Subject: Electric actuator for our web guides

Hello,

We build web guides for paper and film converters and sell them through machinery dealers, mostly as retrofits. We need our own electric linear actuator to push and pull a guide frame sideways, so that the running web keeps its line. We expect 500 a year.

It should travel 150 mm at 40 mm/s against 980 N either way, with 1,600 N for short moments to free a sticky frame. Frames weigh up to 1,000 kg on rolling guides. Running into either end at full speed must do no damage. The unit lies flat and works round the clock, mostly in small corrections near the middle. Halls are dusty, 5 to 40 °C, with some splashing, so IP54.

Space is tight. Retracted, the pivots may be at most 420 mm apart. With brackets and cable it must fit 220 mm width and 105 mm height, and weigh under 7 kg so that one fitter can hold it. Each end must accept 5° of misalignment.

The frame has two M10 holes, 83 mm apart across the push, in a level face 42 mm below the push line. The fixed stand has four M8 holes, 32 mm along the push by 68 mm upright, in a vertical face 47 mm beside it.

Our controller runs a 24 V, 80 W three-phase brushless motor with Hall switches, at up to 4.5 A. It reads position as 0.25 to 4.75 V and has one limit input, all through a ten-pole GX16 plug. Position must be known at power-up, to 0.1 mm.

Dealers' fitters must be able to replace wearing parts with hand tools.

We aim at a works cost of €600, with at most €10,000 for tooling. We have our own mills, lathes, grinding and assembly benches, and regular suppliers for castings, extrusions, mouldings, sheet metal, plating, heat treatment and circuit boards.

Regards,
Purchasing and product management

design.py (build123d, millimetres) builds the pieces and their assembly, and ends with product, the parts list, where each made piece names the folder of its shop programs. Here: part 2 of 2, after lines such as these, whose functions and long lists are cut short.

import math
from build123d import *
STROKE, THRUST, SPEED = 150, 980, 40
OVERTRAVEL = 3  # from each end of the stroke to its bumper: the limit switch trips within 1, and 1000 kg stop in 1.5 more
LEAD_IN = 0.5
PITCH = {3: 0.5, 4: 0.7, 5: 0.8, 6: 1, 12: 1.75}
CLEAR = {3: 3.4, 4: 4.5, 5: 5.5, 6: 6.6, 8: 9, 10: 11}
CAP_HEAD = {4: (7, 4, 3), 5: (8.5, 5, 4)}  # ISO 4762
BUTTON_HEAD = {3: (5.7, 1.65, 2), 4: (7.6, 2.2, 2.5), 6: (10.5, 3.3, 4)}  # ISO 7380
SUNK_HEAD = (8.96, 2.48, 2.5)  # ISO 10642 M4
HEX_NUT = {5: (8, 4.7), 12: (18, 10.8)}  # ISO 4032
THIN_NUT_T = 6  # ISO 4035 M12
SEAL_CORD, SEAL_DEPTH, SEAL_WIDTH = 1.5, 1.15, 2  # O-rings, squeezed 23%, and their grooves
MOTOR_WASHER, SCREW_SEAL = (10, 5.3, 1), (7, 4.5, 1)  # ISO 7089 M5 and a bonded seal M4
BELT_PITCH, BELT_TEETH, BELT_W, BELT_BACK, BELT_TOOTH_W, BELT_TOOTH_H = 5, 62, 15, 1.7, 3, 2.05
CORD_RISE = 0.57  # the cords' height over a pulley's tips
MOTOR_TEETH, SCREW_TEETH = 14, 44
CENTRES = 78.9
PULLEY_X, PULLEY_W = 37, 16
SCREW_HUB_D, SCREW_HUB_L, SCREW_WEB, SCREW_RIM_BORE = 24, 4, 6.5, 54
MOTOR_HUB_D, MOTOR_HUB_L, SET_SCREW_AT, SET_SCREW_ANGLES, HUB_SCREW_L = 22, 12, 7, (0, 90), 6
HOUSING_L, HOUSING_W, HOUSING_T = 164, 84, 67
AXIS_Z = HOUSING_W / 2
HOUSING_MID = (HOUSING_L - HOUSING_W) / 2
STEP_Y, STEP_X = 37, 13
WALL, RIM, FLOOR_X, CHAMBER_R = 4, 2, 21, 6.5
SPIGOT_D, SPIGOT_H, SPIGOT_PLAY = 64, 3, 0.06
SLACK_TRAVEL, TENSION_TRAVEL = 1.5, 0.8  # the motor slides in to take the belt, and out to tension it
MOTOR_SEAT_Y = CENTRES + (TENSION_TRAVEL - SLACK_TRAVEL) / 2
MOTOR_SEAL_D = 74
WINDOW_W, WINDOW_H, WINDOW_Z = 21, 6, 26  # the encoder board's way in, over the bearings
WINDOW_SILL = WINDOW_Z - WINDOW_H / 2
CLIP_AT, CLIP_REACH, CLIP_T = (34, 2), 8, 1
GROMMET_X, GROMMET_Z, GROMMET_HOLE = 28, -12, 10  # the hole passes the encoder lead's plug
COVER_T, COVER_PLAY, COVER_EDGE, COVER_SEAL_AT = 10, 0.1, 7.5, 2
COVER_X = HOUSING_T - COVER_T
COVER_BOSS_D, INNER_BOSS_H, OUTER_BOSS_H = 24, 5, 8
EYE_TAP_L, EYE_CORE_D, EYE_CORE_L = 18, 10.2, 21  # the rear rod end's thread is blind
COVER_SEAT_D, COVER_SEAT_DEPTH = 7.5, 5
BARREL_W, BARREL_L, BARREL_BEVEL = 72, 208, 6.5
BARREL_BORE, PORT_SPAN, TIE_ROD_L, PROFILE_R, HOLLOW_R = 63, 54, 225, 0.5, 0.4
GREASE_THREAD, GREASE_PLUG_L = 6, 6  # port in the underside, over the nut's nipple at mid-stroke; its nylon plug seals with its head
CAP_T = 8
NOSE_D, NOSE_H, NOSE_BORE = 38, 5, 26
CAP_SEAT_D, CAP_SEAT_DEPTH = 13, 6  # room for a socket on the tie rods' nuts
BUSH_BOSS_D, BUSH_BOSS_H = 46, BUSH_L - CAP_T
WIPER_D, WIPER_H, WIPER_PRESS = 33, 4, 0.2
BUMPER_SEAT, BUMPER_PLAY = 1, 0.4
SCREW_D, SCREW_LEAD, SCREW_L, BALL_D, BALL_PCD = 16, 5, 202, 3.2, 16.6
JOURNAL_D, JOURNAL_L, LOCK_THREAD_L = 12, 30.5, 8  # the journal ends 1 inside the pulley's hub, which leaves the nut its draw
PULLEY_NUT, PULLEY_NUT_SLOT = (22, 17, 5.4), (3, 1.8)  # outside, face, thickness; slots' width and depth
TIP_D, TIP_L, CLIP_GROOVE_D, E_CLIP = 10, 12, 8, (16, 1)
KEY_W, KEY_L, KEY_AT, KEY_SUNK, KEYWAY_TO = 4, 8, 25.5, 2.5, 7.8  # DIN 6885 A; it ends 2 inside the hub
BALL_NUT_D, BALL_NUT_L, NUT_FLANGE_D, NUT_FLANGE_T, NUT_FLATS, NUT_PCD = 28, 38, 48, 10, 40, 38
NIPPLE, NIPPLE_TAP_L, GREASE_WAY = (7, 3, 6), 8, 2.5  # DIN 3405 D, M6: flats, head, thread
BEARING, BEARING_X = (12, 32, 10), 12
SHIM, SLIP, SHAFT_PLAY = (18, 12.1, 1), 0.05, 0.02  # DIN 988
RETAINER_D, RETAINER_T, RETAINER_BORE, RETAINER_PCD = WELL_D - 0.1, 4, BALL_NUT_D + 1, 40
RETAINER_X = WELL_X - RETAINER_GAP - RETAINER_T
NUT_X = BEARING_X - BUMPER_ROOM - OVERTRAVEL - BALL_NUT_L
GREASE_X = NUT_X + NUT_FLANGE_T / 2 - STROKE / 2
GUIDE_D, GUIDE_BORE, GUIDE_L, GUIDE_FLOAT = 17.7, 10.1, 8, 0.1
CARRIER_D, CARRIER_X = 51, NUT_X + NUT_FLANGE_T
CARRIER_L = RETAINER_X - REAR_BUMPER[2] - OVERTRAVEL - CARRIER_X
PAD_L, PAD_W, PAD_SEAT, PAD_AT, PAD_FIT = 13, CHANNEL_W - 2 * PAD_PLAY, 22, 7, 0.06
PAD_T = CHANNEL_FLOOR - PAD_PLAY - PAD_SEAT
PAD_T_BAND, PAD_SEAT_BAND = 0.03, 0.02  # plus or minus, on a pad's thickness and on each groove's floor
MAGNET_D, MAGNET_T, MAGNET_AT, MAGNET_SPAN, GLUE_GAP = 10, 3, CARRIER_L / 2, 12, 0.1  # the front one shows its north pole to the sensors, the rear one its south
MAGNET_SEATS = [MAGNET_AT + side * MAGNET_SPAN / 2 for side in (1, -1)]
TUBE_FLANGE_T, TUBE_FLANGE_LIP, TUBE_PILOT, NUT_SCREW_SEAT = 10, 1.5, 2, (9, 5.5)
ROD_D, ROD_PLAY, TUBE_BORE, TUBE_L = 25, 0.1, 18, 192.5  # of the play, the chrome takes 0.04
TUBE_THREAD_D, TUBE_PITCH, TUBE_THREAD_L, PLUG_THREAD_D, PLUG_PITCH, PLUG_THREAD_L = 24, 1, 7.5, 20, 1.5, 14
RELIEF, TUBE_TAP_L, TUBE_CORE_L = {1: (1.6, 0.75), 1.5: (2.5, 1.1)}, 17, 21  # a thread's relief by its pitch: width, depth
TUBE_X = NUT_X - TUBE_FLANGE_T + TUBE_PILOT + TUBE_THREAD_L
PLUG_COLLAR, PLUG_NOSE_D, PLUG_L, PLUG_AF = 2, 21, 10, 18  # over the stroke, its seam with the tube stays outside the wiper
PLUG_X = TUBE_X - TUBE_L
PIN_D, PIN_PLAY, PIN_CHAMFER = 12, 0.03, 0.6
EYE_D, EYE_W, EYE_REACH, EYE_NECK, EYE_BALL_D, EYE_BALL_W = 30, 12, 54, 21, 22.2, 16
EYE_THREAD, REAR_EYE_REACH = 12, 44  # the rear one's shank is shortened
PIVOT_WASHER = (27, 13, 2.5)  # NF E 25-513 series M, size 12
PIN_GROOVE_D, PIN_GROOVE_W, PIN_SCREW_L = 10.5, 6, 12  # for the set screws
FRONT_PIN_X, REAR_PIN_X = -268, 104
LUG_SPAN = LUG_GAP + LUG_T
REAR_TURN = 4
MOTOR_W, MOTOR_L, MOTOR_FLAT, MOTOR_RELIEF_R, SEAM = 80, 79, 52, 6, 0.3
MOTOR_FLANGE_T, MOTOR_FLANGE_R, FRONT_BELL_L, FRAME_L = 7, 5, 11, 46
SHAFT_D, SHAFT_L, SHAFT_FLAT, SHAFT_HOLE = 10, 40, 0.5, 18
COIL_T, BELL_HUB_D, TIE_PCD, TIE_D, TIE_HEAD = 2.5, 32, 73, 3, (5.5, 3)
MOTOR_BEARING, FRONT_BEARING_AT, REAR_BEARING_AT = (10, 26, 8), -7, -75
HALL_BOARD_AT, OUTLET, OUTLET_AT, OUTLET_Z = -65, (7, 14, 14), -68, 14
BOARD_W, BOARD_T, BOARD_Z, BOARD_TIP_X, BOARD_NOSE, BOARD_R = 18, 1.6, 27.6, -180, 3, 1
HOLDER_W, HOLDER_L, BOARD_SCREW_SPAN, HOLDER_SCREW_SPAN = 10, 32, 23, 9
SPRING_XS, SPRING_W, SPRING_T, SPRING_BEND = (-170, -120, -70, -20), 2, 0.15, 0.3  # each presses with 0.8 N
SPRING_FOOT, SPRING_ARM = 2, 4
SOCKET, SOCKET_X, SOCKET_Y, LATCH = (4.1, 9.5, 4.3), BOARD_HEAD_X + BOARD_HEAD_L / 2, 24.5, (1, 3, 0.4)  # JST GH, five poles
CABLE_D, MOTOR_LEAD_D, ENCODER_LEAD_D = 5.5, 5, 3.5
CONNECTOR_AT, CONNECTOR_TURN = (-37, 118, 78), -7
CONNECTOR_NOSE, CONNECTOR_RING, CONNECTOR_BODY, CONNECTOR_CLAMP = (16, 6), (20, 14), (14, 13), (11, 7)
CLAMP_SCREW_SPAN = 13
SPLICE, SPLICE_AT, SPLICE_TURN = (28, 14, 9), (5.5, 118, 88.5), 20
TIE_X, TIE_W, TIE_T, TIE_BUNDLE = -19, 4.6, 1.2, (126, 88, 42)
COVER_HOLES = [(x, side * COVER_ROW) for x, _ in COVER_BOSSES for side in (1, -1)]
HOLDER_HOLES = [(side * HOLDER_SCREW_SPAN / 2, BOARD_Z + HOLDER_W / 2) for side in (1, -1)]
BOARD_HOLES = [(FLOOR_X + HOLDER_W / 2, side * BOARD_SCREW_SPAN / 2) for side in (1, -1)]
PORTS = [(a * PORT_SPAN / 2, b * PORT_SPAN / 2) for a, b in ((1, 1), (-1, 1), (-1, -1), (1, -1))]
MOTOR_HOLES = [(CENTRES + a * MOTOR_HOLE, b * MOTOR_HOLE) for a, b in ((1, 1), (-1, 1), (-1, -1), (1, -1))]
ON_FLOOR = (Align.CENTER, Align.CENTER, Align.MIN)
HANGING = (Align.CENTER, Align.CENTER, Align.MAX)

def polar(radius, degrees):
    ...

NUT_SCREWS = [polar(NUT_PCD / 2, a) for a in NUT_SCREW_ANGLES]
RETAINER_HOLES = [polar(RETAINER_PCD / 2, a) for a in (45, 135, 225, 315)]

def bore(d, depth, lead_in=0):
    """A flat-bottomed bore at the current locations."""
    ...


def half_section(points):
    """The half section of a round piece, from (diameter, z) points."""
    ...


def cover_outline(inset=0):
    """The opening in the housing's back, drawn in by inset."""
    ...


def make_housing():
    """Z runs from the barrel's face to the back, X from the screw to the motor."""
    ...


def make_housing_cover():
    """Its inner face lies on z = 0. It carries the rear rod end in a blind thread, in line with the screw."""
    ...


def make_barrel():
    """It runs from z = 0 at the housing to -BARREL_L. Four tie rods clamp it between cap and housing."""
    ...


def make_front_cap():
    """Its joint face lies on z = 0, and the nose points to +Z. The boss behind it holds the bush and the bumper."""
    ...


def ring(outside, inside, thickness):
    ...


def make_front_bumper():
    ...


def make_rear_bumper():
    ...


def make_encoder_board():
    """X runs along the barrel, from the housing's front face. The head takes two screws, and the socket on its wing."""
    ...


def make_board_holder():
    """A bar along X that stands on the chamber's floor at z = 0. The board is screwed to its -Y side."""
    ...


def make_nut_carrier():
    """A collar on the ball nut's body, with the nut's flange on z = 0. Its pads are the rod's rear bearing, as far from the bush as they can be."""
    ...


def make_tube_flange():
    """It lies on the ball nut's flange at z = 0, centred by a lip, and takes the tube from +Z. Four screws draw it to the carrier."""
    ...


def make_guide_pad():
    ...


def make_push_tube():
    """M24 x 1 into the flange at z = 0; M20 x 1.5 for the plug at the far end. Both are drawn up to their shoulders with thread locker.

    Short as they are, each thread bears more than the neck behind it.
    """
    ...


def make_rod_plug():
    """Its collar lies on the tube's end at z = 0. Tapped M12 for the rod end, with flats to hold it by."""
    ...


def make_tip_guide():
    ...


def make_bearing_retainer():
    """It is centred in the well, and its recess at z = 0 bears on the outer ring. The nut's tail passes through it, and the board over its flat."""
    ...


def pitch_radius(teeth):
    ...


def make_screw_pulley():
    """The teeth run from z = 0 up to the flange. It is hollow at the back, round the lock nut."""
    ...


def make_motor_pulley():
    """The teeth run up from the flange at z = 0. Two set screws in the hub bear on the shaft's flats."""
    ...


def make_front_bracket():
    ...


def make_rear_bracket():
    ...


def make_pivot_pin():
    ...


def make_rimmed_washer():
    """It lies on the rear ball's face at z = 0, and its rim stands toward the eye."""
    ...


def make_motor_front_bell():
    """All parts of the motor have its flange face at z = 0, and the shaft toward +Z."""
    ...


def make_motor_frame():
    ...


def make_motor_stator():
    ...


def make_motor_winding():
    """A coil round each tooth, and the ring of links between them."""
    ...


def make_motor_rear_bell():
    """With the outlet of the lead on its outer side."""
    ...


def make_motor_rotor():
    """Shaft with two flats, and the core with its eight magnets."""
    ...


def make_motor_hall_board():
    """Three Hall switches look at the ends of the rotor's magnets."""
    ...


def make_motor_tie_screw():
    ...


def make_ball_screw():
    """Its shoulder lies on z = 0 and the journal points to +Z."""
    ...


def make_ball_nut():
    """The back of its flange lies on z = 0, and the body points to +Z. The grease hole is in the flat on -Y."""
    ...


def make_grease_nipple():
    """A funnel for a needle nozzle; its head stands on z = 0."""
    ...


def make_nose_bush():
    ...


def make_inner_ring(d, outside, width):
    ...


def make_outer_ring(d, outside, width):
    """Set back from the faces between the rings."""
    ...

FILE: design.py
def make_key():
    with BuildPart() as key:
        with BuildSketch():
            SlotOverall(KEY_L, KEY_W)
        extrude(amount=KEY_W)
    return key.part


def make_timing_belt():
    """The screw's pulley is at the origin, the motor's on +X."""
    large, small = pitch_radius(SCREW_TEETH), pitch_radius(MOTOR_TEETH)
    lean = math.degrees(math.acos((large - small) / CENTRES))

    def loop(rise):
        a, b = Vector(polar(large + rise, lean)), Vector(polar(small + rise, lean)) + Vector(CENTRES, 0)
        with BuildSketch(mode=Mode.PRIVATE) as inside:
            with BuildLine():
                ThreePointArc(a, (-large - rise, 0), (a.X, -a.Y))
                Line((a.X, -a.Y), (b.X, -b.Y))
                ThreePointArc((b.X, -b.Y), (CENTRES + small + rise, 0), b)
                Line(b, a)
            make_face()
        return inside.sketch

    def tooth_place(run):
        """A tooth's root, so far along the cords from the far side of the large pulley."""
        wrap, span = math.radians(180 - lean) * large, CENTRES * math.sin(math.radians(lean))
        if run < wrap:
            facing = 180 - math.degrees(run / large)
            return Vector(polar(large - CORD_RISE, facing)), facing
        if run < wrap + span:
            return Vector(polar(large - CORD_RISE, lean)) + Vector(polar(run - wrap, lean - 90)), lean
        facing = lean - math.degrees((run - wrap - span) / small)
        return Vector(CENTRES, 0) + Vector(polar(small - CORD_RISE, facing)), facing

    teeth = [tooth_place(k * BELT_PITCH) for k in range(BELT_TEETH // 2 + 1)]
    teeth += [(Vector(at.X, -at.Y), -facing) for at, facing in teeth[1:(BELT_TEETH + 1) // 2]]
    with BuildPart() as belt:
        with BuildSketch():
            add(loop(BELT_BACK - CORD_RISE))
            add(loop(-CORD_RISE), mode=Mode.SUBTRACT)
            with Locations(*[Location((at.X, at.Y), facing) for at, facing in teeth]):
                SlotOverall(2 * BELT_TOOTH_H, BELT_TOOTH_W)
            add(loop(BELT_BACK - CORD_RISE), mode=Mode.INTERSECT)
        extrude(amount=BELT_W)
    return belt.part


def make_rod_end(reach):
    """The bore lies along Z through the origin, and the M12 shank points to +X."""
    with BuildPart() as eye:
        Cylinder(EYE_D / 2, EYE_W)
        fillet(eye.edges().filter_by(GeomType.CIRCLE), 1)
        with BuildSketch():
            Polygon((0, 0), (reach, 0), (reach, EYE_THREAD / 2 - 1), (reach - 1, EYE_THREAD / 2),
                    (EYE_NECK, EYE_THREAD / 2), (EYE_D / 4, EYE_D / 2 - 4), (0, EYE_D / 2 - 4), align=None)
        revolve(axis=Axis.X)
        Box(3 * reach, 2 * EYE_D, EYE_W + 0.02, mode=Mode.INTERSECT)
        Sphere(EYE_BALL_D / 2 + 0.03, mode=Mode.SUBTRACT)
    return eye.part


def make_rod_end_ball():
    with BuildPart() as ball:
        Sphere(EYE_BALL_D / 2)
        Box(EYE_D, EYE_D, EYE_BALL_W, mode=Mode.INTERSECT)
        Hole(PIN_D / 2)
    return ball.part


# ---------------------------------------------------------------- bought: seals and electrics
def make_wiper():
    """A press-in wiper 25 x 33 x 4, with its lip toward +Z."""
    d = ROD_D - ROD_PLAY
    points = [(d + 1.5, 0), (WIPER_D + WIPER_PRESS, 0), (WIPER_D + WIPER_PRESS, WIPER_H), (d + 4, WIPER_H), (d + 1, WIPER_H + 0.8), (d, WIPER_H + 0.8), (d, WIPER_H), (d + 1.5, WIPER_H / 2)]
    with BuildPart() as wiper:
        revolve(half_section(points), Axis.Z)
    return wiper.part


def make_o_ring(d):
    with BuildPart() as seal:
        Torus((d + SEAL_CORD) / 2, SEAL_CORD / 2)
    return seal.part


def make_cover_seal():
    """An O-ring as it lies round the cover."""
    path = cover_outline(SEAL_DEPTH / 2).wire()
    with BuildPart() as seal:
        with BuildSketch(Plane(path @ 0, z_dir=path % 0)):
            Circle(SEAL_CORD / 2)
        sweep(path=path)
    return seal.part


def make_grommet():
    """Its head lies on the wall's outside at z = 0. It is slit, to go round the finished lead."""
    d, lip = GROMMET_HOLE, GROMMET_HOLE + 1.6
    points = [(ENCODER_LEAD_D, 2), (d + 2, 2), (d + 4, 0), (d, 0), (d, -WALL), (lip, -WALL), (d - 1, -WALL - 2), (ENCODER_LEAD_D, -WALL - 2)]
    with BuildPart() as grommet:
        revolve(half_section(points), Axis.Z)
        Box(d, 0.1, 4 * WALL, align=(Align.MIN, Align.CENTER, Align.CENTER), mode=Mode.SUBTRACT)
    return grommet.part


def make_board_spring():
    """A spring finger, soldered to the board's back at z = 0. Its arm trails toward +X, and presses the board onto the rails."""
    crest = WINDOW_SILL + WINDOW_H - BOARD_Z + SPRING_BEND - SPRING_T
    heel = SPRING_FOOT / 2
    under = [(-heel, 0), (heel, 0), (heel + SPRING_ARM, crest), (heel + 1.2 * SPRING_ARM, crest), (heel + 1.6 * SPRING_ARM, crest / 2)]
    with BuildPart() as spring:
        with BuildSketch(Plane.XZ):
            Polygon(*under, *[(x, z + SPRING_T) for x, z in reversed(under)], align=None)
        extrude(amount=SPRING_W / 2, both=True)
    return spring.part


def make_cable_clip():
    """A nylon P-clip: the screw at the origin, the loop along X."""
    radius = ENCODER_LEAD_D / 2 + CLIP_T
    with BuildPart() as clip:
        with BuildSketch(Plane.YZ):
            with Locations((4.5, 0)):
                Rectangle(CLIP_REACH + 4.5, 2 * CLIP_T, align=(Align.MAX, Align.MIN))
            with Locations((-CLIP_REACH, radius)):
                Circle(radius)
                Circle(ENCODER_LEAD_D / 2, mode=Mode.SUBTRACT)
        extrude(amount=4, both=True)
        Hole(CLEAR[4] / 2)
    return clip.part


def make_encoder_socket():
    """It stands on the board and opens toward +X; the plug's latch catches in its roof."""
    length, width, height = SOCKET
    with BuildPart() as socket:
        Box(*SOCKET, align=ON_FLOOR)
        with Locations((1, 0, height / 2)):
            Box(length, width - 2, height - 1.2, mode=Mode.SUBTRACT)
        with Locations((0, 0, height)):
            Box(LATCH[0] + 0.1, LATCH[1] + 0.2, height / 2, align=HANGING, mode=Mode.SUBTRACT)
    return socket.part


def make_encoder_plug():
    length, width, height = SOCKET
    with BuildPart() as plug:
        with Locations((1 - length / 2, 0, height / 2)):
            Box(length + 1.5, width - 2, height - 1.2, align=(Align.MIN, Align.CENTER, Align.CENTER))
        with BuildSketch(Plane.XZ):
            with Locations((0, height - 0.6)):
                Polygon((-LATCH[0] / 2, 0), (LATCH[0] / 2, 0), (LATCH[0] / 2, LATCH[2]), align=None)
        extrude(amount=LATCH[1] / 2, both=True)
    return plug.part


def make_connector():
    """The cable enters at z = 0: saddle clamp, grooved body, ring with two knurled bands, and the M16 x 1 nose with its key and ten pins."""
    ring_start = CONNECTOR_CLAMP[1] + CONNECTOR_BODY[1]
    ring_end, band = ring_start + CONNECTOR_RING[1], CONNECTOR_RING[1] / 2
    with BuildPart() as plug:
        z = 0
        for d, length in (CONNECTOR_CLAMP, CONNECTOR_BODY, CONNECTOR_RING, CONNECTOR_NOSE):
            revolve(half_section([(0, z), (d - 1.6, z), (d, z + 0.8), (d, z + length - 0.8), (d - 1.6, z + length), (0, z + length)]), Axis.Z)
            z += length
        for d, at in ((CONNECTOR_RING[0], ring_start + band), (CONNECTOR_BODY[0], ring_start - band)):
            with BuildSketch(Plane.XY.offset(at)):
                Circle(d)
                Circle(d / 2 - 0.6, mode=Mode.SUBTRACT)
            extrude(amount=0.5, both=True, mode=Mode.SUBTRACT)
        with Locations((0, 0, ring_start + band)):
            with PolarLocations(CONNECTOR_RING[0] / 2, 36):
                Box(0.7, 0.7, 2 * band - 2, mode=Mode.SUBTRACT)
        with Locations((0, 0, CONNECTOR_CLAMP[1] / 2)):
            Box(4, CLAMP_SCREW_SPAN + 4, CONNECTOR_CLAMP[1] - 2)
            with GridLocations(0, CLAMP_SCREW_SPAN, 1, 2):
                Cylinder(1, 14, rotation=(0, 90, 0))
        heads = [Plane((-7, side * CLAMP_SCREW_SPAN / 2, CONNECTOR_CLAMP[1] / 2), z_dir=(-1, 0, 0)) for side in (1, -1)]
        lock_screw = Plane((0, CONNECTOR_BODY[0] / 2 - 0.5, ring_start - band - 2.5), z_dir=(0, 1, 0))
        with Locations(*heads, lock_screw):
            Cylinder(1.7, 1.3, align=ON_FLOOR)
            with Locations((0, 0, 1.3)):
                Box(4, 0.5, 0.6, align=HANGING, mode=Mode.SUBTRACT)
        with Locations((0, 0, z)):
            bore(CONNECTOR_NOSE[0] - 3, CONNECTOR_NOSE[1])
        with Locations((0, 0, ring_end)):
            with Locations(*[polar(4.5, 45 * k + 22.5) for k in range(8)], (1.5, 0), (-1.5, 0)):
                Cylinder(0.6, CONNECTOR_NOSE[1] - 1, align=ON_FLOOR)
            with Locations((0, CONNECTOR_NOSE[0] / 2 - 1.5)):
                Cylinder(0.9, CONNECTOR_NOSE[1] - 1, align=ON_FLOOR)
    return plug.part


def make_splice():
    """A heat-shrink sleeve over the joint of the cable and its two leads; X runs along it."""
    length, width, height = SPLICE
    with BuildPart() as splice:
        for x, shrunk in ((-length / 2, 2), (-length / 4, 0), (length / 4, 0), (length / 2, 1)):
            with BuildSketch(Plane.YZ.offset(x)):
                SlotOverall(width - shrunk, height - shrunk)
        loft(ruled=True)
        with BuildSketch(Plane.YZ):
            SlotOverall(width - 3, CABLE_D + 0.3)
        extrude(amount=length, both=True, mode=Mode.SUBTRACT)
    return splice.part


def make_cable_tie():
    """It goes round the motor and the folded cable; X points from the motor's axis to the cable."""
    half, flat = MOTOR_W / 2, MOTOR_FLAT / 2
    reach, top, bottom = TIE_BUNDLE[0] - CENTRES, TIE_BUNDLE[1] - AXIS_Z, TIE_BUNDLE[2] - AXIS_Z
    with BuildPart() as tie:
        with BuildSketch() as loop:
            Polygon((half, -flat), (reach, bottom), (reach, top), (half, top), (flat, half), (-flat, half), (-half, flat),
                    (-half, -flat), (-flat, -half), (flat, -half), align=None)
            fillet([v for v in loop.vertices() if v.X > half - 0.01 and v.Y > -flat], CABLE_D / 2)
            inside = loop.sketch
            offset(amount=TIE_T)
            with Locations(Location((-(half + flat) / 2, (half + flat) / 2), 135)):
                Rectangle(5, 7, align=(Align.MIN, Align.CENTER))
            add(inside, mode=Mode.SUBTRACT)
        extrude(amount=TIE_W / 2, both=True)
    return tie.part


def make_magnet():
    with BuildPart() as magnet:
        Cylinder(MAGNET_D / 2, MAGNET_T, align=ON_FLOOR)
    return magnet.part


# ---------------------------------------------------------------- bought: fasteners
def socket_screw(d, length, head, top, key):
    """head: (diameter, z) points from under the head to the top face, which lies at z = top."""
    with BuildPart() as screw:
        revolve(half_section([(0, -length), (d - 1, -length), (d, 0.5 - length), *head, (0, top)]), Axis.Z)
        with BuildSketch(Plane.XY.offset(top)):
            RegularPolygon(key / 2, 6, major_radius=False)
        extrude(amount=-0.6 * key, mode=Mode.SUBTRACT)
    return screw.part


def make_cap_screw(d, length):
    across, high, key = CAP_HEAD[d]
    return socket_screw(d, length, [(d, 0), (across, 0), (across, 0.9 * high), (across - 0.2 * high, high)], high, key)


def make_button_screw(d, length):
    across, high, key = BUTTON_HEAD[d]
    return socket_screw(d, length, [(d, 0), (across, 0), (across, 0.15 * high), (0.8 * across, 0.65 * high), (0.5 * across, high)], high, key)


def make_sunk_screw(length):
    across, deep, key = SUNK_HEAD
    return socket_screw(4, length, [(4, -deep), (across, 0)], 0, key)


def make_set_screw(d, length):
    return socket_screw(d, length, [(d, 0)], 0, d / 2)


def make_tie_rod():
    with BuildPart() as rod:
        Cylinder(5 / 2, TIE_ROD_L, align=HANGING)
        chamfer(rod.edges().filter_by(GeomType.CIRCLE), LEAD_IN)
    return rod.part


def make_nut(d, thin=False):
    flats, thick = HEX_NUT[d][0], THIN_NUT_T if thin else HEX_NUT[d][1]
    corners, c = flats / math.cos(math.radians(30)), flats / 18
    with BuildPart() as nut:
        with BuildSketch():
            RegularPolygon(flats / 2, 6, major_radius=False)
        extrude(amount=thick)
        blank = [(d, 0), (flats - 0.2, 0), (corners + 0.2, c), (corners + 0.2, thick - c), (flats - 0.2, thick), (d, thick)]
        revolve(half_section(blank), Axis.Z, mode=Mode.INTERSECT)
    return nut.part


def make_pulley_nut():
    """A slotted bearing nut, whose spring ring grips the thread."""
    outside, face, thick = PULLEY_NUT
    with BuildPart() as nut:
        revolve(half_section([(JOURNAL_D, 0), (face, 0), (outside, 1.5), (outside, thick), (JOURNAL_D, thick)]), Axis.Z)
        with PolarLocations(outside / 2, 4):
            Box(2 * PULLEY_NUT_SLOT[1], PULLEY_NUT_SLOT[0], thick, align=ON_FLOOR, mode=Mode.SUBTRACT)
    return nut.part


def make_e_clip():
    with BuildPart() as clip:
        add(ring(E_CLIP[0], CLIP_GROOVE_D, E_CLIP[1]))
        Box(E_CLIP[0], 0.8 * CLIP_GROOVE_D, 2 * E_CLIP[1], align=(Align.MIN, Align.CENTER, Align.CENTER), mode=Mode.SUBTRACT)
    return clip.part


# ---------------------------------------------------------------- assembly
def aft(x, y=0, z=0):
    """A place beside the rod's axis, with the piece's +Z toward the rear and its +X toward the motor."""
    return Location(Plane((x, y, AXIS_Z + z), x_dir=(0, 1, 0), z_dir=(1, 0, 0)))


def fore(x, y=0, z=0):
    """The same, with the piece's +Z toward the front."""
    return Location(Plane((x, y, AXIS_Z + z), x_dir=(0, -1, 0), z_dir=(-1, 0, 0)))


if __name__ == "__main__":
    carrier = aft(CARRIER_X)
    motor = aft(STEP_X, CENTRES)
    small_pulley = aft(PULLEY_X, CENTRES)
    cap_x = -BARREL_L
    front_pivot = Pos(FRONT_PIN_X, 0, AXIS_Z)
    rear_pivot = Pos(REAR_PIN_X, 0, AXIS_Z) * Rot(0, 0, REAR_TURN) * Rot(-90, 0, 0)
    pivots = (front_pivot, rear_pivot)
    along_pin = Rot(90, 0, 0)
    pad_seats = [carrier * Location(Plane((side * PAD_SEAT, 0, PAD_AT), x_dir=(0, 0, 1), z_dir=(side, 0, 0))) for side in (1, -1)]
    board_seat = Pos(0, 0, AXIS_Z + BOARD_Z) * Rot(180, 0, 0)
    socket_seat = board_seat * Pos(SOCKET_X, -SOCKET_Y, BOARD_T) * Rot(0, 0, -90)
    grease_port = Pos(GREASE_X, 0, AXIS_Z - BARREL_W / 2) * Rot(180, 0, 0)
    eye_seat = HOUSING_T + OUTER_BOSS_H
    bearing_seats = [aft(BEARING_X + k * BEARING[2]) for k in (0, 1)]
    motor_bearing_seats = [motor * Pos(0, 0, z) for z in (FRONT_BEARING_AT, REAR_BEARING_AT)]

    tie_screw, pad = make_motor_tie_screw(), make_guide_pad()
    inner_ring, outer_ring = make_inner_ring(*BEARING), make_outer_ring(*BEARING)
    motor_inner, motor_outer = make_inner_ring(*MOTOR_BEARING), make_outer_ring(*MOTOR_BEARING)
    ball, pin, washer, rimmed_washer = make_rod_end_ball(), make_pivot_pin(), ring(*PIVOT_WASHER), make_rimmed_washer()
    barrel_seal, magnet, board_spring = make_o_ring(SPIGOT_D), make_magnet(), make_board_spring()
    motor_washer, screw_seal = ring(*MOTOR_WASHER), ring(*SCREW_SEAL)
    tie_rod, rod_nut = make_tie_rod(), make_nut(5)
    cover_screw, motor_screw = make_cap_screw(4, 16), make_cap_screw(5, 16)
    nut_screw, sunk_screw, pad_screw = make_cap_screw(5, 25), make_sunk_screw(12), make_sunk_screw(14)
    board_screw = make_button_screw(3, 8)
    pin_screw, hub_screw = make_set_screw(5, PIN_SCREW_L), make_set_screw(4, HUB_SCREW_L)

    assembly = Compound(children=[
        aft(0) * make_housing(),  # Housing-1
        aft(COVER_X) * make_housing_cover(),  # Housing cover-1
        aft(COVER_X + COVER_SEAL_AT + SEAL_WIDTH / 2) * make_cover_seal(),  # Cover seal-1
        *[aft(HOUSING_T - COVER_SEAT_DEPTH, y, z) * screw_seal for y, z in COVER_HOLES],  # Sealing washer
        *[aft(HOUSING_T - COVER_SEAT_DEPTH + SCREW_SEAL[2], y, z) * cover_screw for y, z in COVER_HOLES],  # Cover screw
        aft(0) * make_barrel(),  # Barrel-1
        grease_port * make_button_screw(GREASE_THREAD, GREASE_PLUG_L),  # Grease plug-1
        *[aft(x) * barrel_seal for x in (-SEAL_DEPTH / 2, cap_x + SEAL_DEPTH / 2)],  # Barrel seal
        *[fore(cap_x - CAP_T, y, z) * tie_rod for y, z in PORTS],  # Tie rod
        fore(cap_x) * make_front_cap(),  # Front cap-1
        *[fore(cap_x - CAP_T + CAP_SEAT_DEPTH, y, z) * rod_nut for y, z in PORTS],  # Tie rod nut
        fore(cap_x + BUSH_BOSS_H) * make_nose_bush(),  # Nose bush-1
        fore(cap_x - CAP_T - NOSE_H + WIPER_H) * make_wiper(),  # Wiper-1
        aft(cap_x + BUSH_BOSS_H - BUMPER_SEAT) * make_front_bumper(),  # Front bumper-1
        aft(CARRIER_X + CARRIER_L) * make_rear_bumper(),  # Rear bumper-1
        *[seat * outer_ring for seat in bearing_seats],  # Bearing outer ring
        *[seat * inner_ring for seat in bearing_seats],  # Bearing inner ring
        fore(RETAINER_X + RETAINER_T) * make_bearing_retainer(),  # Bearing retainer-1
        *[fore(RETAINER_X, y, z) * sunk_screw for y, z in RETAINER_HOLES],  # Retainer screw
        aft(BEARING_X) * make_ball_screw(),  # Ball screw-1
        fore(BEARING_X - SCREW_L) * make_tip_guide(),  # Tip guide-1
        fore(BEARING_X - SCREW_L - GUIDE_L - GUIDE_FLOAT) * make_e_clip(),  # Tip clip-1
        aft(BEARING_X + 2 * BEARING[2]) * ring(*SHIM),  # Shim-1
        aft(BEARING_X + KEY_AT, JOURNAL_D / 2 - KEY_SUNK) * Rot(0, 90, 0) * make_key(),  # Key-1
        aft(PULLEY_X) * make_screw_pulley(),  # Screw pulley-1
        aft(PULLEY_X + SCREW_WEB) * make_pulley_nut(),  # Pulley nut-1
        aft(PULLEY_X + (PULLEY_W - BELT_W) / 2) * make_timing_belt(),  # Timing belt-1
        small_pulley * make_motor_pulley(),  # Motor pulley-1
        *[small_pulley * Rot(0, 0, a) * Pos(SHAFT_D / 2 - SHAFT_FLAT + HUB_SCREW_L, 0, -SET_SCREW_AT) * Rot(0, 90, 0) * hub_screw for a in SET_SCREW_ANGLES],  # Hub set screw
        motor * make_motor_front_bell(),  # Motor front bell-1
        motor * make_motor_frame(),  # Motor frame-1
        motor * make_motor_stator(),  # Motor stator-1
        motor * make_motor_winding(),  # Motor winding-1
        motor * make_motor_rear_bell(),  # Motor rear bell-1
        motor * make_motor_hall_board(),  # Motor Hall board-1
        motor * make_motor_rotor(),  # Motor rotor-1
        *[seat * motor_outer for seat in motor_bearing_seats],  # Motor bearing outer ring
        *[seat * motor_inner for seat in motor_bearing_seats],  # Motor bearing inner ring
        *[motor * Pos(*polar(TIE_PCD / 2, a), TIE_HEAD[1] - MOTOR_L) * Rot(180, 0, 0) * tie_screw for a in (45, 135, 225, 315)],  # Motor tie screw
        aft(STEP_X + SEAL_DEPTH / 2, MOTOR_SEAT_Y) * make_o_ring(MOTOR_SEAL_D),  # Flange seal-1
        *[fore(STEP_X - MOTOR_FLANGE_T, y, z) * motor_washer for y, z in MOTOR_HOLES],  # Motor washer
        *[fore(STEP_X - MOTOR_FLANGE_T - MOTOR_WASHER[2], y, z) * motor_screw for y, z in MOTOR_HOLES],  # Motor screw
        aft(NUT_X) * make_ball_nut(),  # Ball nut-1
        Pos(NUT_X + NUT_FLANGE_T / 2, 0, AXIS_Z - NUT_FLATS / 2) * Rot(180, 0, 0) * make_grease_nipple(),  # Grease nipple-1
        fore(NUT_X) * make_tube_flange(),  # Tube flange-1
        *[fore(NUT_X - TUBE_FLANGE_T + NUT_SCREW_SEAT[1], y, z) * nut_screw for y, z in NUT_SCREWS],  # Nut screw
        carrier * make_nut_carrier(),  # Nut carrier-1
        *[seat * pad for seat in pad_seats],  # Guide pad
        *[seat * Pos(0, 0, PAD_T - LEAD_IN) * pad_screw for seat in pad_seats],  # Pad screw
        *[Pos(CARRIER_X + z, 0, AXIS_Z + NUT_FLATS / 2 - MAGNET_T) * magnet for z in MAGNET_SEATS],  # Magnet
        fore(TUBE_X) * make_push_tube(),  # Push tube-1
        fore(PLUG_X) * make_rod_plug(),  # Rod plug-1
        fore(PLUG_X - PLUG_L) * Rot(0, 0, 30) * make_nut(EYE_THREAD),  # Lock nut-1
        front_pivot * along_pin * make_rod_end(EYE_REACH),  # Rod end-1
        front_pivot * along_pin * ball,  # Rod end ball-1
        aft(eye_seat) * make_nut(EYE_THREAD, thin=True),  # Rear lock nut-1
        Pos(REAR_PIN_X, 0, AXIS_Z) * Rot(0, 0, 180) * make_rod_end(REAR_EYE_REACH),  # Rear rod end-1
        rear_pivot * along_pin * ball,  # Rear rod end ball-1
        *[front_pivot * Rot(side * 90, 0, 0) * Pos(0, 0, EYE_BALL_W / 2) * washer for side in (1, -1)],  # Pivot washer
        *[rear_pivot * Rot(side * 90, 0, 0) * Pos(0, 0, EYE_BALL_W / 2) * rimmed_washer for side in (1, -1)],  # Rimmed washer
        *[pivot * along_pin * pin for pivot in pivots],  # Pivot pin
        *[pivot * Pos(0, side * LUG_SPAN / 2, PIN_GROOVE_D / 2 + PIN_SCREW_L) * pin_screw for pivot in pivots for side in (1, -1)],  # Pin set screw
        front_pivot * make_front_bracket(),  # Front bracket-1
        rear_pivot * make_rear_bracket(),  # Rear bracket-1
        board_seat * make_encoder_board(),  # Encoder board-1
        *[Pos(x, 0, AXIS_Z + BOARD_Z) * board_spring for x in SPRING_XS],  # Board spring
        aft(FLOOR_X, 0, BOARD_Z + HOLDER_W / 2) * make_board_holder(),  # Board holder-1
        *[board_seat * Pos(x, y, BOARD_T) * board_screw for x, y in BOARD_HOLES],  # Board screw
        *[aft(FLOOR_X + HOLDER_W, y, z) * cover_screw for y, z in HOLDER_HOLES],  # Holder screw
        socket_seat * make_encoder_socket(),  # Encoder socket-1
        socket_seat * make_encoder_plug(),  # Encoder plug-1
        aft(FLOOR_X, *CLIP_AT) * Rot(0, 0, 90) * make_cable_clip(),  # Cable clip-1
        aft(FLOOR_X + 2 * CLIP_T, *CLIP_AT) * make_button_screw(4, 10),  # Clip screw-1
        Pos(GROMMET_X, HOUSING_MID + HOUSING_L / 2, AXIS_Z + GROMMET_Z) * Rot(-90, 0, 0) * make_grommet(),  # Grommet-1
        Pos(SPLICE_AT) * Rot(0, 0, SPLICE_TURN) * make_splice(),  # Splice sleeve-1
        Pos(CONNECTOR_AT) * Rot(0, 0, CONNECTOR_TURN) * Pos(0, 0, -AXIS_Z) * fore(0) * make_connector(),  # Connector-1
        aft(TIE_X, CENTRES) * make_cable_tie(),  # Cable tie-1
    ])

    def copies(name, count):
        return [f"{name}-{k}" for k in range(1, count + 1)]

    def made(name, material, finish, **more):
        return {name: {"folder": name.lower().replace(" ", "_"), "material": material, "finish": finish, **more}}

    def thread(male, d, pitch, start, end):
        return {"male": male, "d": d, "pitch": pitch, "from": start, "to": end}

    def point(place, *at):
        return list((place * Pos(*at)).position)

    def heading(degrees):
        return [*polar(1, degrees), 0]

    MOTOR = "brushless servo motor 80 frame, 24 V 80 W, 0.5 N m at 1500 rpm and 4.5 A, with Hall sensors"
    BALL_SCREW = "ball screw SFS1605 C7 with nut, ends machined"
    ANGULAR = "angular contact ball bearing 7201 B-2RS, 12 x 32 x 10, matched pair"
    EYE = "rod end POS12, M12 male"
    SHORT_EYE = "rod end POS12, M12 male, shank shortened to 44"
    ALUMINIUM, STEEL, BLACK = "aluminium 6061-T6", "free-cutting steel 11SMnPb30", "#141516 paint"
    FRONT, REAR, UP, DOWN = [-1, 0, 0], [1, 0, 0], [0, 0, 1], [0, 0, -1]
    splice = Pos(SPLICE_AT) * Rot(0, 0, SPLICE_TURN)
    end_wall = HOUSING_MID + HOUSING_L / 2
    motor_side = CENTRES + MOTOR_W / 2
    rear_top = heading(90 + REAR_TURN)
    clipped_x = FLOOR_X + CLIP_T + ENCODER_LEAD_D / 2

    product = {
        "name": "Web guide linear actuator, 150 mm stroke",
        "yearly": 500,
        "part_of": "web guiding system",
        "pieces": {
            **made("Housing", ALUMINIUM, "#2e2f33 paint"),
            **made("Housing cover", ALUMINIUM, "#2e2f33 paint", threads=[
                thread(False, EYE_THREAD, PITCH[EYE_THREAD], [0, 0, COVER_T + OUTER_BOSS_H], [0, 0, COVER_T + OUTER_BOSS_H - EYE_TAP_L])]),
            **made("Barrel", "aluminium 6063-T6", "aluminium"),
            **made("Front cap", ALUMINIUM, BLACK),
            **made("Front bumper", "TPU", "black rubber"),
            **made("Rear bumper", "TPU", "black rubber"),
            **made("Bearing retainer", STEEL, "blackened steel"),
            **made("Tip guide", "acetal (POM)", "white plastic"),
            **made("Guide pad", "acetal (POM)", "white plastic"),
            **made("Screw pulley", ALUMINIUM, "dark grey anodised aluminium"),
            **made("Motor pulley", ALUMINIUM, "dark grey anodised aluminium"),
            **made("Nut carrier", ALUMINIUM, "aluminium"),
            **made("Tube flange", STEEL, "blackened steel", threads=[thread(False, TUBE_THREAD_D, TUBE_PITCH, [0, 0, TUBE_FLANGE_T - TUBE_PILOT], [0, 0, 0])]),
            **made("Push tube", "steel C45", "chrome", threads=[
                thread(True, TUBE_THREAD_D, TUBE_PITCH, [0, 0, 0], [0, 0, TUBE_THREAD_L - RELIEF[TUBE_PITCH][0]]),
                thread(False, PLUG_THREAD_D, PLUG_PITCH, [0, 0, TUBE_L], [0, 0, TUBE_L - TUBE_TAP_L])]),

            **made("Rod plug", STEEL, "chrome", threads=[
                thread(True, PLUG_THREAD_D, PLUG_PITCH, [0, 0, -PLUG_THREAD_L], [0, 0, -RELIEF[PLUG_PITCH][0]]),
                thread(False, EYE_THREAD, PITCH[EYE_THREAD], [0, 0, PLUG_L], [0, 0, -PLUG_THREAD_L])]),
            **made("Front bracket", "aluminium A356", BLACK),
            **made("Rear bracket", "aluminium A356", "#222326 paint"),
            **made("Pivot pin", "steel C45", "blackened steel"),
            **made("Rimmed washer", STEEL, "blackened steel"),
            **made("Encoder board", "FR4", "green plastic"),
            **made("Board holder", ALUMINIUM, "aluminium"),
            "Motor front bell": {"bought": MOTOR, "material": "aluminium A380", "finish": "#1d1f21 paint", "grams": 145},
            "Motor frame": {"bought": MOTOR, "material": "aluminium 6063-T6", "finish": "#1d1f21 paint", "grams": 270},
            "Motor stator": {"bought": MOTOR, "material": "electrical steel M400-50A", "finish": "steel", "grams": 330},
            "Motor winding": {"bought": MOTOR, "material": "copper", "finish": "copper", "grams": 135},
            "Motor rear bell": {"bought": MOTOR, "material": "aluminium A380", "finish": "#1d1f21 paint", "grams": 180},
            "Motor Hall board": {"bought": MOTOR, "material": "FR4", "finish": "green plastic", "grams": 6},
            "Motor rotor": {"bought": MOTOR, "material": "steel C45", "finish": "steel", "grams": 280},
            "Motor bearing outer ring": {"bought": MOTOR, "material": "bearing steel 100Cr6", "finish": "steel", "grams": 14},
            "Motor bearing inner ring": {"bought": MOTOR, "material": "bearing steel 100Cr6", "finish": "steel", "grams": 5},
            "Motor tie screw": {"bought": MOTOR, "material": "bolt steel 23MnB4", "finish": "blackened steel", "grams": 4},
            "Ball screw": {"bought": BALL_SCREW, "material": "hardened shaft steel", "finish": "steel", "grams": 320,
                           "threads": [thread(True, JOURNAL_D, 1, [0, 0, JOURNAL_L + LOCK_THREAD_L], [0, 0, JOURNAL_L])]},
            "Ball nut": {"bought": BALL_SCREW, "material": "bearing steel 100Cr6", "finish": "steel", "grams": 180,
                         "threads": [thread(False, GREASE_THREAD, PITCH[GREASE_THREAD], [0, -NUT_FLATS / 2, NUT_FLANGE_T / 2], [0, NIPPLE_TAP_L - NUT_FLATS / 2, NUT_FLANGE_T / 2])]},
            "Grease nipple": {"bought": "funnel grease nipple DIN 3405 D, M6", "material": STEEL, "finish": "zinc steel", "grams": 2,
                              "threads": [thread(True, GREASE_THREAD, PITCH[GREASE_THREAD], [0, 0, 0], [0, 0, -NIPPLE[2]])]},
            "Grease plug": {"bought": "nylon screw plug M6 x 6, button head", "material": "PA6", "finish": "black plastic",
                            "threads": [thread(True, GREASE_THREAD, PITCH[GREASE_THREAD], [0, 0, -GREASE_PLUG_L], [0, 0, 0])]},
            "Nose bush": {"bought": "self-lubricating wrapped bush ISO 3547, 25 x 28 x 20, PTFE-lined", "material": "sintered bronze", "finish": "bronze", "grams": 19},
            "Bearing outer ring": {"bought": ANGULAR, "material": "bearing steel 100Cr6", "finish": "steel", "grams": 26},
            "Bearing inner ring": {"bought": ANGULAR, "material": "bearing steel 100Cr6", "finish": "steel", "grams": 11},
            "Timing belt": {"bought": "timing belt HTD 310-5M-15, 62 teeth", "material": "rubber CR", "finish": "black rubber", "grams": 18},
            "Key": {"bought": "parallel key DIN 6885 A 4 x 4 x 8", "material": "steel C45", "finish": "steel", "grams": 1},
            "Shim": {"bought": "shim ring DIN 988 12 x 18 x 1", "material": "steel DC01", "finish": "steel", "grams": 1},
            "Pulley nut": {"bought": "self-locking bearing nut M12 x 1, 22 x 5.4", "material": "steel C45", "finish": "steel", "grams": 9,
                           "threads": [thread(False, JOURNAL_D, 1, [0, 0, PULLEY_NUT[2]], [0, 0, 0])]},
            "Rod end": {"bought": EYE, "material": "steel C45", "finish": "zinc steel", "grams": 70, "threads": [thread(True, EYE_THREAD, PITCH[EYE_THREAD], [EYE_REACH, 0, 0], [EYE_NECK, 0, 0])]},
            "Rod end ball": {"bought": EYE, "material": "bearing steel 100Cr6", "finish": "chrome", "grams": 26},
            "Rear rod end": {"bought": SHORT_EYE, "material": "steel C45", "finish": "zinc steel", "grams": 62,
                             "threads": [thread(True, EYE_THREAD, PITCH[EYE_THREAD], [REAR_EYE_REACH, 0, 0], [EYE_NECK, 0, 0])]},
            "Rear rod end ball": {"bought": SHORT_EYE, "material": "bearing steel 100Cr6", "finish": "chrome", "grams": 26},
            "Pivot washer": {"bought": "plain washer NF E 25-513 M, 13 x 27 x 2.5", "material": "mild steel S235", "finish": "zinc steel", "grams": 9},
            "Sealing washer": {"bought": "bonded sealing washer M4, 4.5 x 7 x 1", "material": "steel DC01", "finish": "zinc steel", "grams": 0.2},
            "Wiper": {"bought": "press-in rod wiper 25 x 33 x 4", "material": "rubber NBR", "finish": "black rubber", "grams": 3},
            "Barrel seal": {"bought": "ORING 64x1.5", "material": "rubber NBR"},
            "Flange seal": {"bought": "ORING 74x1.5", "material": "rubber NBR"},
            "Cover seal": {"bought": "O-ring 145 x 1.5 NBR", "material": "rubber NBR", "finish": "black rubber", "grams": 1},
            "Magnet": {"bought": "MAGNET 10x3"},
            "Board spring": {"bought": "SMT spring finger, 1.7 high", "material": "phosphor bronze", "finish": "brass", "flexible": True},
            "Encoder socket": {"bought": "socket JST SM05B-GHS-TB, 5 poles, keyed", "material": "PA6", "finish": "white plastic", "grams": 0.3},
            "Encoder plug": {"bought": "latching plug JST GHR-05V-S, 5 poles, keyed", "material": "PA6", "finish": "white plastic", "grams": 0.2},
            "Cable clip": {"bought": "nylon P-clip 3.5 mm", "material": "PA6", "finish": "white plastic", "grams": 0.5},
            "Grommet": {"bought": "slit strain-relief grommet for a 3.5 mm cable, hole 10", "material": "rubber CR", "finish": "black rubber", "grams": 1},
            "Splice sleeve": {"bought": "adhesive heat-shrink sleeve over the cable splice", "material": "rubber EPDM", "finish": "black rubber", "grams": 4},
            "Connector": {"bought": "circular cable plug GX16, 10 poles, 5 A", "material": "zinc", "finish": "nickel", "grams": 24},
            "Cable tie": {"bought": "cable tie 4.6 x 370", "material": "PA6", "finish": "black plastic", "grams": 2, "flexible": True},
            "Lock nut": {"bought": "ISO4032 M12", "finish": "bronze"},
            "Rear lock nut": {"bought": "ISO4035 M12", "finish": "zinc steel"},
            "Tip clip": {"bought": "DIN6799 8"},
            # All screws and nuts go on with medium thread locker, which also seals the threads of the rod plug and the front rod end.
            "Cover screw": {"bought": "ISO4762 M4x16", "finish": "blackened steel"},
            "Tie rod": {"bought": "ROD M5x225", "finish": "zinc steel"},
            "Tie rod nut": {"bought": "ISO4032 M5", "finish": "blackened steel"},
            "Motor screw": {"bought": "ISO4762 M5x16", "finish": "blackened steel"},
            "Motor washer": {"bought": "ISO7089 M5", "finish": "blackened steel"},
            "Nut screw": {"bought": "ISO4762 M5x25"},
            "Board screw": {"bought": "ISO7380 M3x8"},
            "Holder screw": {"bought": "ISO4762 M4x16"},
            "Clip screw": {"bought": "ISO7380 M4x10"},
            "Retainer screw": {"bought": "ISO10642 M4x12"},
            "Pad screw": {"bought": "ISO10642 M4x14"},
            "Pin set screw": {"bought": "ISO4026 M5x12", "finish": "blackened steel"},
            "Hub set screw": {"bought": "ISO4026 M4x6"},
        },
        "tolerances": {
            "Guide pad": {"datums": [[0, PAD_W / 3, 0]], "features": [{"at": [PAD_L / 4, PAD_W / 3, PAD_T], "place": PAD_T_BAND}]},
            "Nut carrier": {"datums": [[0, NUT_PCD / 2, 0], [0, 0, CARRIER_L / 2]],
                            "features": [{"at": [side * PAD_SEAT, 0, CARRIER_L / 2], "place": PAD_SEAT_BAND} for side in (1, -1)]},
        },
        "bodies": {
            "actuator": ["Housing-1"],
            "rod": ["Ball nut-1", "Grease nipple-1", *copies("Nut screw", 4), "Nut carrier-1", *copies("Guide pad", 2), *copies("Pad screw", 2),
                    *copies("Magnet", 2), "Rear bumper-1", "Tube flange-1", "Push tube-1", "Rod plug-1", "Lock nut-1", "Rod end-1"],
            "screw": ["Ball screw-1", *copies("Bearing inner ring", 2), "Shim-1", "Key-1", "Screw pulley-1", "Pulley nut-1", "Tip guide-1", "Tip clip-1"],
            "rotor": ["Motor rotor-1", *copies("Motor bearing inner ring", 2), "Motor pulley-1", *copies("Hub set screw", 2)],
            "front bracket": ["Front bracket-1", "Pivot pin-1", "Rod end ball-1", "Pivot washer-1", "Pivot washer-2", "Pin set screw-1", "Pin set screw-2"],
            "rear bracket": ["Rear bracket-1", "Pivot pin-2", "Rear rod end ball-1", "Rimmed washer-1", "Rimmed washer-2", "Pin set screw-3", "Pin set screw-4"],
        },
        "joins": [
            ["Nose bush-1", "Front cap-1", "press"],
            ["Wiper-1", "Front cap-1", "press"],
            ["Front bumper-1", "Front cap-1", "glue"],
            ["Rear bumper-1", "Nut carrier-1", "glue"],
            *[[copy, "Nut carrier-1", "glue"] for copy in copies("Magnet", 2)],
            ["Encoder socket-1", "Encoder board-1", "solder"],
            *[[copy, "Encoder board-1", "solder"] for copy in copies("Board spring", len(SPRING_XS))],
            ["Encoder plug-1", "Encoder socket-1", "snap"],
            ["Grommet-1", "Housing-1", "snap"],
            ["Cable tie-1", "Motor frame-1", "tie"],
        ],
        "joints": [
            {"name": "stroke", "type": "slide", "on": "actuator", "moves": "rod", "at": [cap_x, 0, AXIS_Z], "axis": FRONT, "range": [-OVERTRAVEL, STROKE + OVERTRAVEL]},
            {"name": "screw", "type": "hinge", "on": "actuator", "moves": "screw", "at": [BEARING_X + BEARING[2], 0, AXIS_Z], "axis": REAR},
            {"name": "motor", "type": "hinge", "on": "actuator", "moves": "rotor", "at": [STEP_X, CENTRES, AXIS_Z], "axis": REAR},
            {"name": "front pivot", "type": "ball", "on": "rod", "moves": "front bracket", "at": [FRONT_PIN_X, 0, AXIS_Z], "axis": [0, 1, 0],
             "range": {"tilt": [-8, 8], "lean": [-8, 8], "turn": [-49, 229]}, "lifted": True},
            {"name": "rear pivot", "type": "ball", "on": "actuator", "moves": "rear bracket", "at": [REAR_PIN_X, 0, AXIS_Z], "axis": UP,
             "range": {"tilt": [-6, 6], "lean": [-6, 6], "turn": [-20, 192]}, "lifted": True},
        ],
        "stops": [
            {"joint": "stroke", "at": -OVERTRAVEL, "between": ["Rear bumper-1", "Bearing retainer-1"]},
            {"joint": "stroke", "at": STROKE + OVERTRAVEL, "between": ["Tube flange-1", "Front bumper-1"]},
        ],
        "couples": [
            {"follows": "screw", "drive": "stroke", "ratio": 360 / SCREW_LEAD, "between": ["Ball screw-1", "Ball nut-1"], "unit": True},
            {"follows": "motor", "drive": "screw", "between": ["Motor pulley-1", "Screw pulley-1"], "belt": "Timing belt-1"},
        ],
        # 0.29 N m at the motor gives the rated thrust, and its 0.5 N m gives 1690 N: belt 44 : 14 at 95%, lead 5 at 90%.
        "drives": [{"joint": "stroke", "by": ["Motor stator-1", "Motor rotor-1"], "rated": THRUST, "peak": 1600, "speed": SPEED, "brake": False}],
        "tools": [{"on": "Rod end-1", "at": [FRONT_PIN_X, 0, AXIS_Z], "payload_kg": 100}],  # 100 kg of thrust along the rod, and no weight that hangs on the eye
        # Supply, power stage and stop button are in the guiding controller, behind the ten-pole plug.
        # 24 V, limited to 4.5 A, from its three-phase bridge, which the stop button cuts: poles 1 to 3, 0.5 mm2, by cable and motor lead to the coils.
        # 5 V, 0.15 A, from its regulator: poles 4 and 5, 0.14 mm2, parted in the splice to the motor's Hall board and to the encoder board.
        # Hall switches: poles 6 to 8, by the motor lead to its commutation inputs. There is no brake and no fan.
        # Encoder: position 0.25 to 4.75 V on pole 9, by the encoder lead; 0 V says that it finds no magnets. The screen ends on the plug's shell.
        # Limit switches: pole 10, by the encoder lead, into 100 kOhm: 4.8 V clear, 2.4 V at the front, 1.2 V at the rear, 0 V with a broken wire.
        "cables": [
            {"d": CABLE_D, "finish": "black rubber", "through": [
                ["actuator", point(splice, 0, 0, 0), heading(180 + SPLICE_TURN)],
                ["actuator", point(splice, -SPLICE[0] / 2, 0, 0), heading(180 + SPLICE_TURN)],
                ["actuator", [-26, 119, 86], [-0.8, 0.6, -0.1]],
                ["actuator", [-48, 131, 79], [-1, 0.25, -0.3]],
                ["actuator", [-66, 134, 60], DOWN],
                ["actuator", [-47, 126, 43], [1, -0.2, 0]],
                ["actuator", [-8, 124, 43], REAR],
                ["actuator", [11, 132, 61], UP],
                ["actuator", [-8, 124, 79], [-1, -0.3, 0]],
                ["actuator", list(CONNECTOR_AT), heading(180 + CONNECTOR_TURN)]]},
            {"d": MOTOR_LEAD_D, "finish": "black rubber", "through": [
                ["actuator", [STEP_X + OUTLET_AT + OUTLET[2] / 2, motor_side + OUTLET[0] / 2, AXIS_Z + OUTLET_Z], REAR],
                ["actuator", [TIE_X, motor_side + OUTLET[0] / 2, AXIS_Z + OUTLET_Z], REAR],
                ["actuator", [22, 126, AXIS_Z + OUTLET_Z], REAR],
                ["actuator", [40, 130, 72], UP],
                ["actuator", point(splice, SPLICE[0] / 2, -3, 0), heading(180 + SPLICE_TURN)],
                ["actuator", point(splice, 0, -2, 0), heading(180 + SPLICE_TURN)]]},
            {"d": ENCODER_LEAD_D, "finish": "black rubber", "through": [
                ["actuator", point(socket_seat, SOCKET[0] / 2 + 2.5, 0, SOCKET[2] / 2), [0, 1, 0]],
                ["actuator", [clipped_x, CLIP_AT[0] + CLIP_REACH, AXIS_Z + CLIP_AT[1] + 5], DOWN],
                ["actuator", [clipped_x, CLIP_AT[0] + CLIP_REACH, AXIS_Z + CLIP_AT[1] - 5], DOWN],
                ["actuator", [clipped_x, 59, AXIS_Z - 20], [0, 1, 0]],
                ["actuator", [clipped_x, CENTRES, AXIS_Z - 20], [0, 1, 0]],
                ["actuator", [GROMMET_X, end_wall - WALL - 2, AXIS_Z + GROMMET_Z], [0, 1, 0]],
                ["actuator", [GROMMET_X, end_wall + 2, AXIS_Z + GROMMET_Z], [0, 1, 0]],
                ["actuator", [GROMMET_X + 2, 136, 44], UP],
                ["actuator", [39, 137, 74], UP],
                ["actuator", point(splice, SPLICE[0] / 2, 3, 0), heading(180 + SPLICE_TURN)],
                ["actuator", point(splice, 0, 2.5, 0), heading(180 + SPLICE_TURN)]]},
        ],
        # In service, the cover frees the encoder's plug, and cover and large pulley free the belt and the board; the barrel comes off with the board left in place.
        # The nut is greased at mid-stroke through the port in the barrel, every 50 km.
        "order": [
            {"put": ["Housing-1"]},
            {"put": ["Bearing outer ring-2", "Bearing inner ring-2"], "from": FRONT, "travel": 45},
            {"put": ["Bearing outer ring-1", "Bearing inner ring-1"], "from": FRONT, "travel": 35},
            {"put": ["Bearing retainer-1"], "from": FRONT, "travel": 25},
            {"put": copies("Retainer screw", 4), "from": FRONT, "travel": 30},
            {"group": "spindle", "steps": [
                {"put": ["Ball screw-1", "Ball nut-1"]},
                {"put": ["Grease nipple-1"], "from": DOWN, "travel": 15},
                {"group": "carrier", "steps": [
                    {"put": ["Nut carrier-1"]},
                    {"put": ["Guide pad-1"], "from": [0, 1, 0], "travel": 15},
                    {"put": ["Pad screw-1"], "from": [0, 1, 0], "travel": 25},
                    {"put": ["Guide pad-2"], "from": [0, -1, 0], "travel": 15},
                    {"put": ["Pad screw-2"], "from": [0, -1, 0], "travel": 25},
                    {"put": copies("Magnet", 2), "from": UP, "travel": 15}]},
                {"put": ["@carrier"], "from": REAR, "travel": 80},
                {"put": ["Rear bumper-1"], "from": REAR, "travel": 55},
                {"put": ["Tube flange-1"], "from": FRONT, "travel": 180},
                {"put": copies("Nut screw", 4), "from": FRONT, "travel": 35},
                {"put": ["Tip guide-1"], "from": FRONT, "travel": 20},
                {"put": ["Tip clip-1"], "from": [0, 1, 0], "travel": 20},
                {"put": ["Push tube-1"], "from": FRONT, "travel": 180},
                {"put": ["Rod plug-1"], "from": FRONT, "travel": 25}]},
            {"put": ["@spindle"], "from": FRONT, "travel": 65},
            {"put": copies("Tie rod", 4), "from": FRONT, "travel": 20},
            {"put": ["Barrel seal-1"], "from": FRONT, "travel": 245},
            {"put": ["Barrel-1"], "from": FRONT, "travel": 245},
            {"put": ["Grease plug-1"], "from": DOWN, "travel": 15},
            {"group": "nose", "steps": [
                {"put": ["Front cap-1"]},
                {"put": ["Nose bush-1"], "from": REAR, "travel": 30},
                {"put": ["Wiper-1"], "from": FRONT, "travel": 15},
                {"put": ["Front bumper-1"], "from": REAR, "travel": 15},
                {"put": ["Barrel seal-2"], "from": REAR, "travel": 25}]},
            {"put": ["@nose"], "from": FRONT, "travel": 50},
            {"put": copies("Tie rod nut", 4), "from": FRONT, "travel": 20},
            {"group": "encoder", "steps": [
                {"put": ["Encoder board-1"]},
                {"put": ["Encoder socket-1"], "from": DOWN, "travel": 10},
                {"put": copies("Board spring", len(SPRING_XS)), "from": UP, "travel": 10},
                {"put": ["Board holder-1"], "from": UP, "travel": 15},
                {"put": copies("Board screw", 2), "from": DOWN, "travel": 15}]},
            {"put": ["@encoder"], "from": REAR, "travel": 255},
            {"put": copies("Holder screw", 2), "from": REAR, "travel": 60},
            # The test stand plugs into the socket, flashes the board, and draws the rod along its own scale to teach it and to prove both limits.
            # The harness comes finished, with the motor: its plug passes the end wall, and the grommet goes round the lead.
            {"put": ["Encoder plug-1"], "path": [[0, 15, 0], [0, 0, SOCKET[2] / 2 + BOARD_T - BOARD_Z + GROMMET_Z], [0, 100, 0]]},
            {"put": ["Grommet-1"], "from": [0, 1, 0], "travel": 15},
            {"put": ["Cable clip-1"], "from": REAR, "travel": 55},
            {"put": ["Clip screw-1"], "from": REAR, "travel": 60},
            {"put": ["Shim-1"], "from": REAR, "travel": 45},
            {"put": ["Key-1"], "path": [[0, 3, 0], [45, 0, 0]]},
            {"group": "belt", "steps": [
                {"put": ["Screw pulley-1"]},
                {"put": ["Timing belt-1"], "from": FRONT, "travel": 25}]},
            {"put": ["@belt"], "from": REAR, "travel": 45},
            {"put": ["Pulley nut-1"], "from": REAR, "travel": 35},
            {"group": "drive", "steps": [
                {"put": ["Motor front bell-1", "Motor frame-1", "Motor stator-1", "Motor winding-1", "Motor rear bell-1", "Motor Hall board-1", "Motor rotor-1",
                         *copies("Motor bearing outer ring", 2), *copies("Motor bearing inner ring", 2), *copies("Motor tie screw", 4)]},
                {"put": ["Motor pulley-1"], "from": REAR, "travel": 35},
                {"put": ["Hub set screw-1"], "from": [0, 1, 0], "travel": 45},
                {"put": ["Hub set screw-2"], "from": UP, "travel": 45}]},
            {"put": ["Flange seal-1"], "from": FRONT, "travel": 20},
            # The motor enters the slack belt at the inner end of its seat. It is drawn outward with 110 N, 55 N a span, while its screws are tightened.
            {"put": ["@drive"], "path": [[0, -SLACK_TRAVEL, 0], [-60, 0, 0]]},
            {"put": copies("Motor washer", 4), "from": FRONT, "travel": 80},
            {"put": copies("Motor screw", 4), "from": FRONT, "travel": 95},
            {"group": "cover", "steps": [
                {"put": ["Housing cover-1"]},
                {"put": ["Cover seal-1"], "from": FRONT, "travel": 15},
                {"group": "rear eye", "steps": [
                    {"put": ["Rear rod end-1", "Rear rod end ball-1"]},
                    {"put": ["Rear lock nut-1"], "from": FRONT, "travel": 40}]},
                {"put": ["@rear eye"], "from": REAR, "travel": 25}]},
            {"put": ["@cover"], "from": REAR, "travel": 25},
            {"put": copies("Sealing washer", 6), "from": REAR, "travel": 15},
            {"put": copies("Cover screw", 6), "from": REAR, "travel": 25},
            {"group": "front eye", "steps": [
                {"put": ["Rod end-1", "Rod end ball-1"]},
                {"put": ["Lock nut-1"], "from": REAR, "travel": 40}]},
            {"put": ["@front eye"], "from": FRONT, "travel": 30},
            {"put": ["Front bracket-1"], "from": FRONT, "travel": 40},
            {"put": ["Pivot washer-1", "Pivot washer-2"], "from": UP, "travel": 40},
            {"put": ["Pivot pin-1"], "from": [0, -1, 0], "travel": 85},
            {"put": ["Pin set screw-1", "Pin set screw-2"], "from": UP, "travel": 20},
            # Grease holds the rimmed washers on the ball until bracket and pin are in.
            {"put": ["Rimmed washer-1"], "from": UP, "travel": 20},
            {"put": ["Rimmed washer-2"], "from": DOWN, "travel": 20},
            {"put": ["Rear bracket-1"], "from": REAR, "travel": 50},
            {"put": ["Pivot pin-2"], "from": UP, "travel": 75},
            {"put": ["Pin set screw-3", "Pin set screw-4"], "from": rear_top, "travel": 25},
            {"put": ["Splice sleeve-1"], "from": UP, "travel": 20},
            {"put": ["Connector-1"], "from": UP, "travel": 30},
            {"put": ["Cable tie-1"], "in_place": "tied"},
        ],
        "show": [
            {"move": {"stroke": STROKE, "rear pivot.turn": -8, "front pivot.lean": 5}, "seconds": STROKE / SPEED},
            {"move": {"stroke": STROKE / 2, "rear pivot.turn": -4, "front pivot.lean": 0}, "seconds": STROKE / 2 / SPEED},
            {"move": {"stroke": STROKE / 2 + 12, "rear pivot.turn": -5, "front pivot.lean": 1}, "seconds": 0.4},
            {"move": {"stroke": STROKE / 2 - 6, "rear pivot.turn": -3.5, "front pivot.lean": -0.5}, "seconds": 0.5},
        ],
        "spec": {
            "grams": 5500,
            "volts": 24, "watts": 80, "ip": 54,
            "work": [{"drive": "stroke", "by": "motor", "out": "stroke", "travel": STROKE, "newtons": THRUST, "rated": 1600}],
            "loads": [{"joint": "stroke", "newtons": THRUST}],
        },
    }
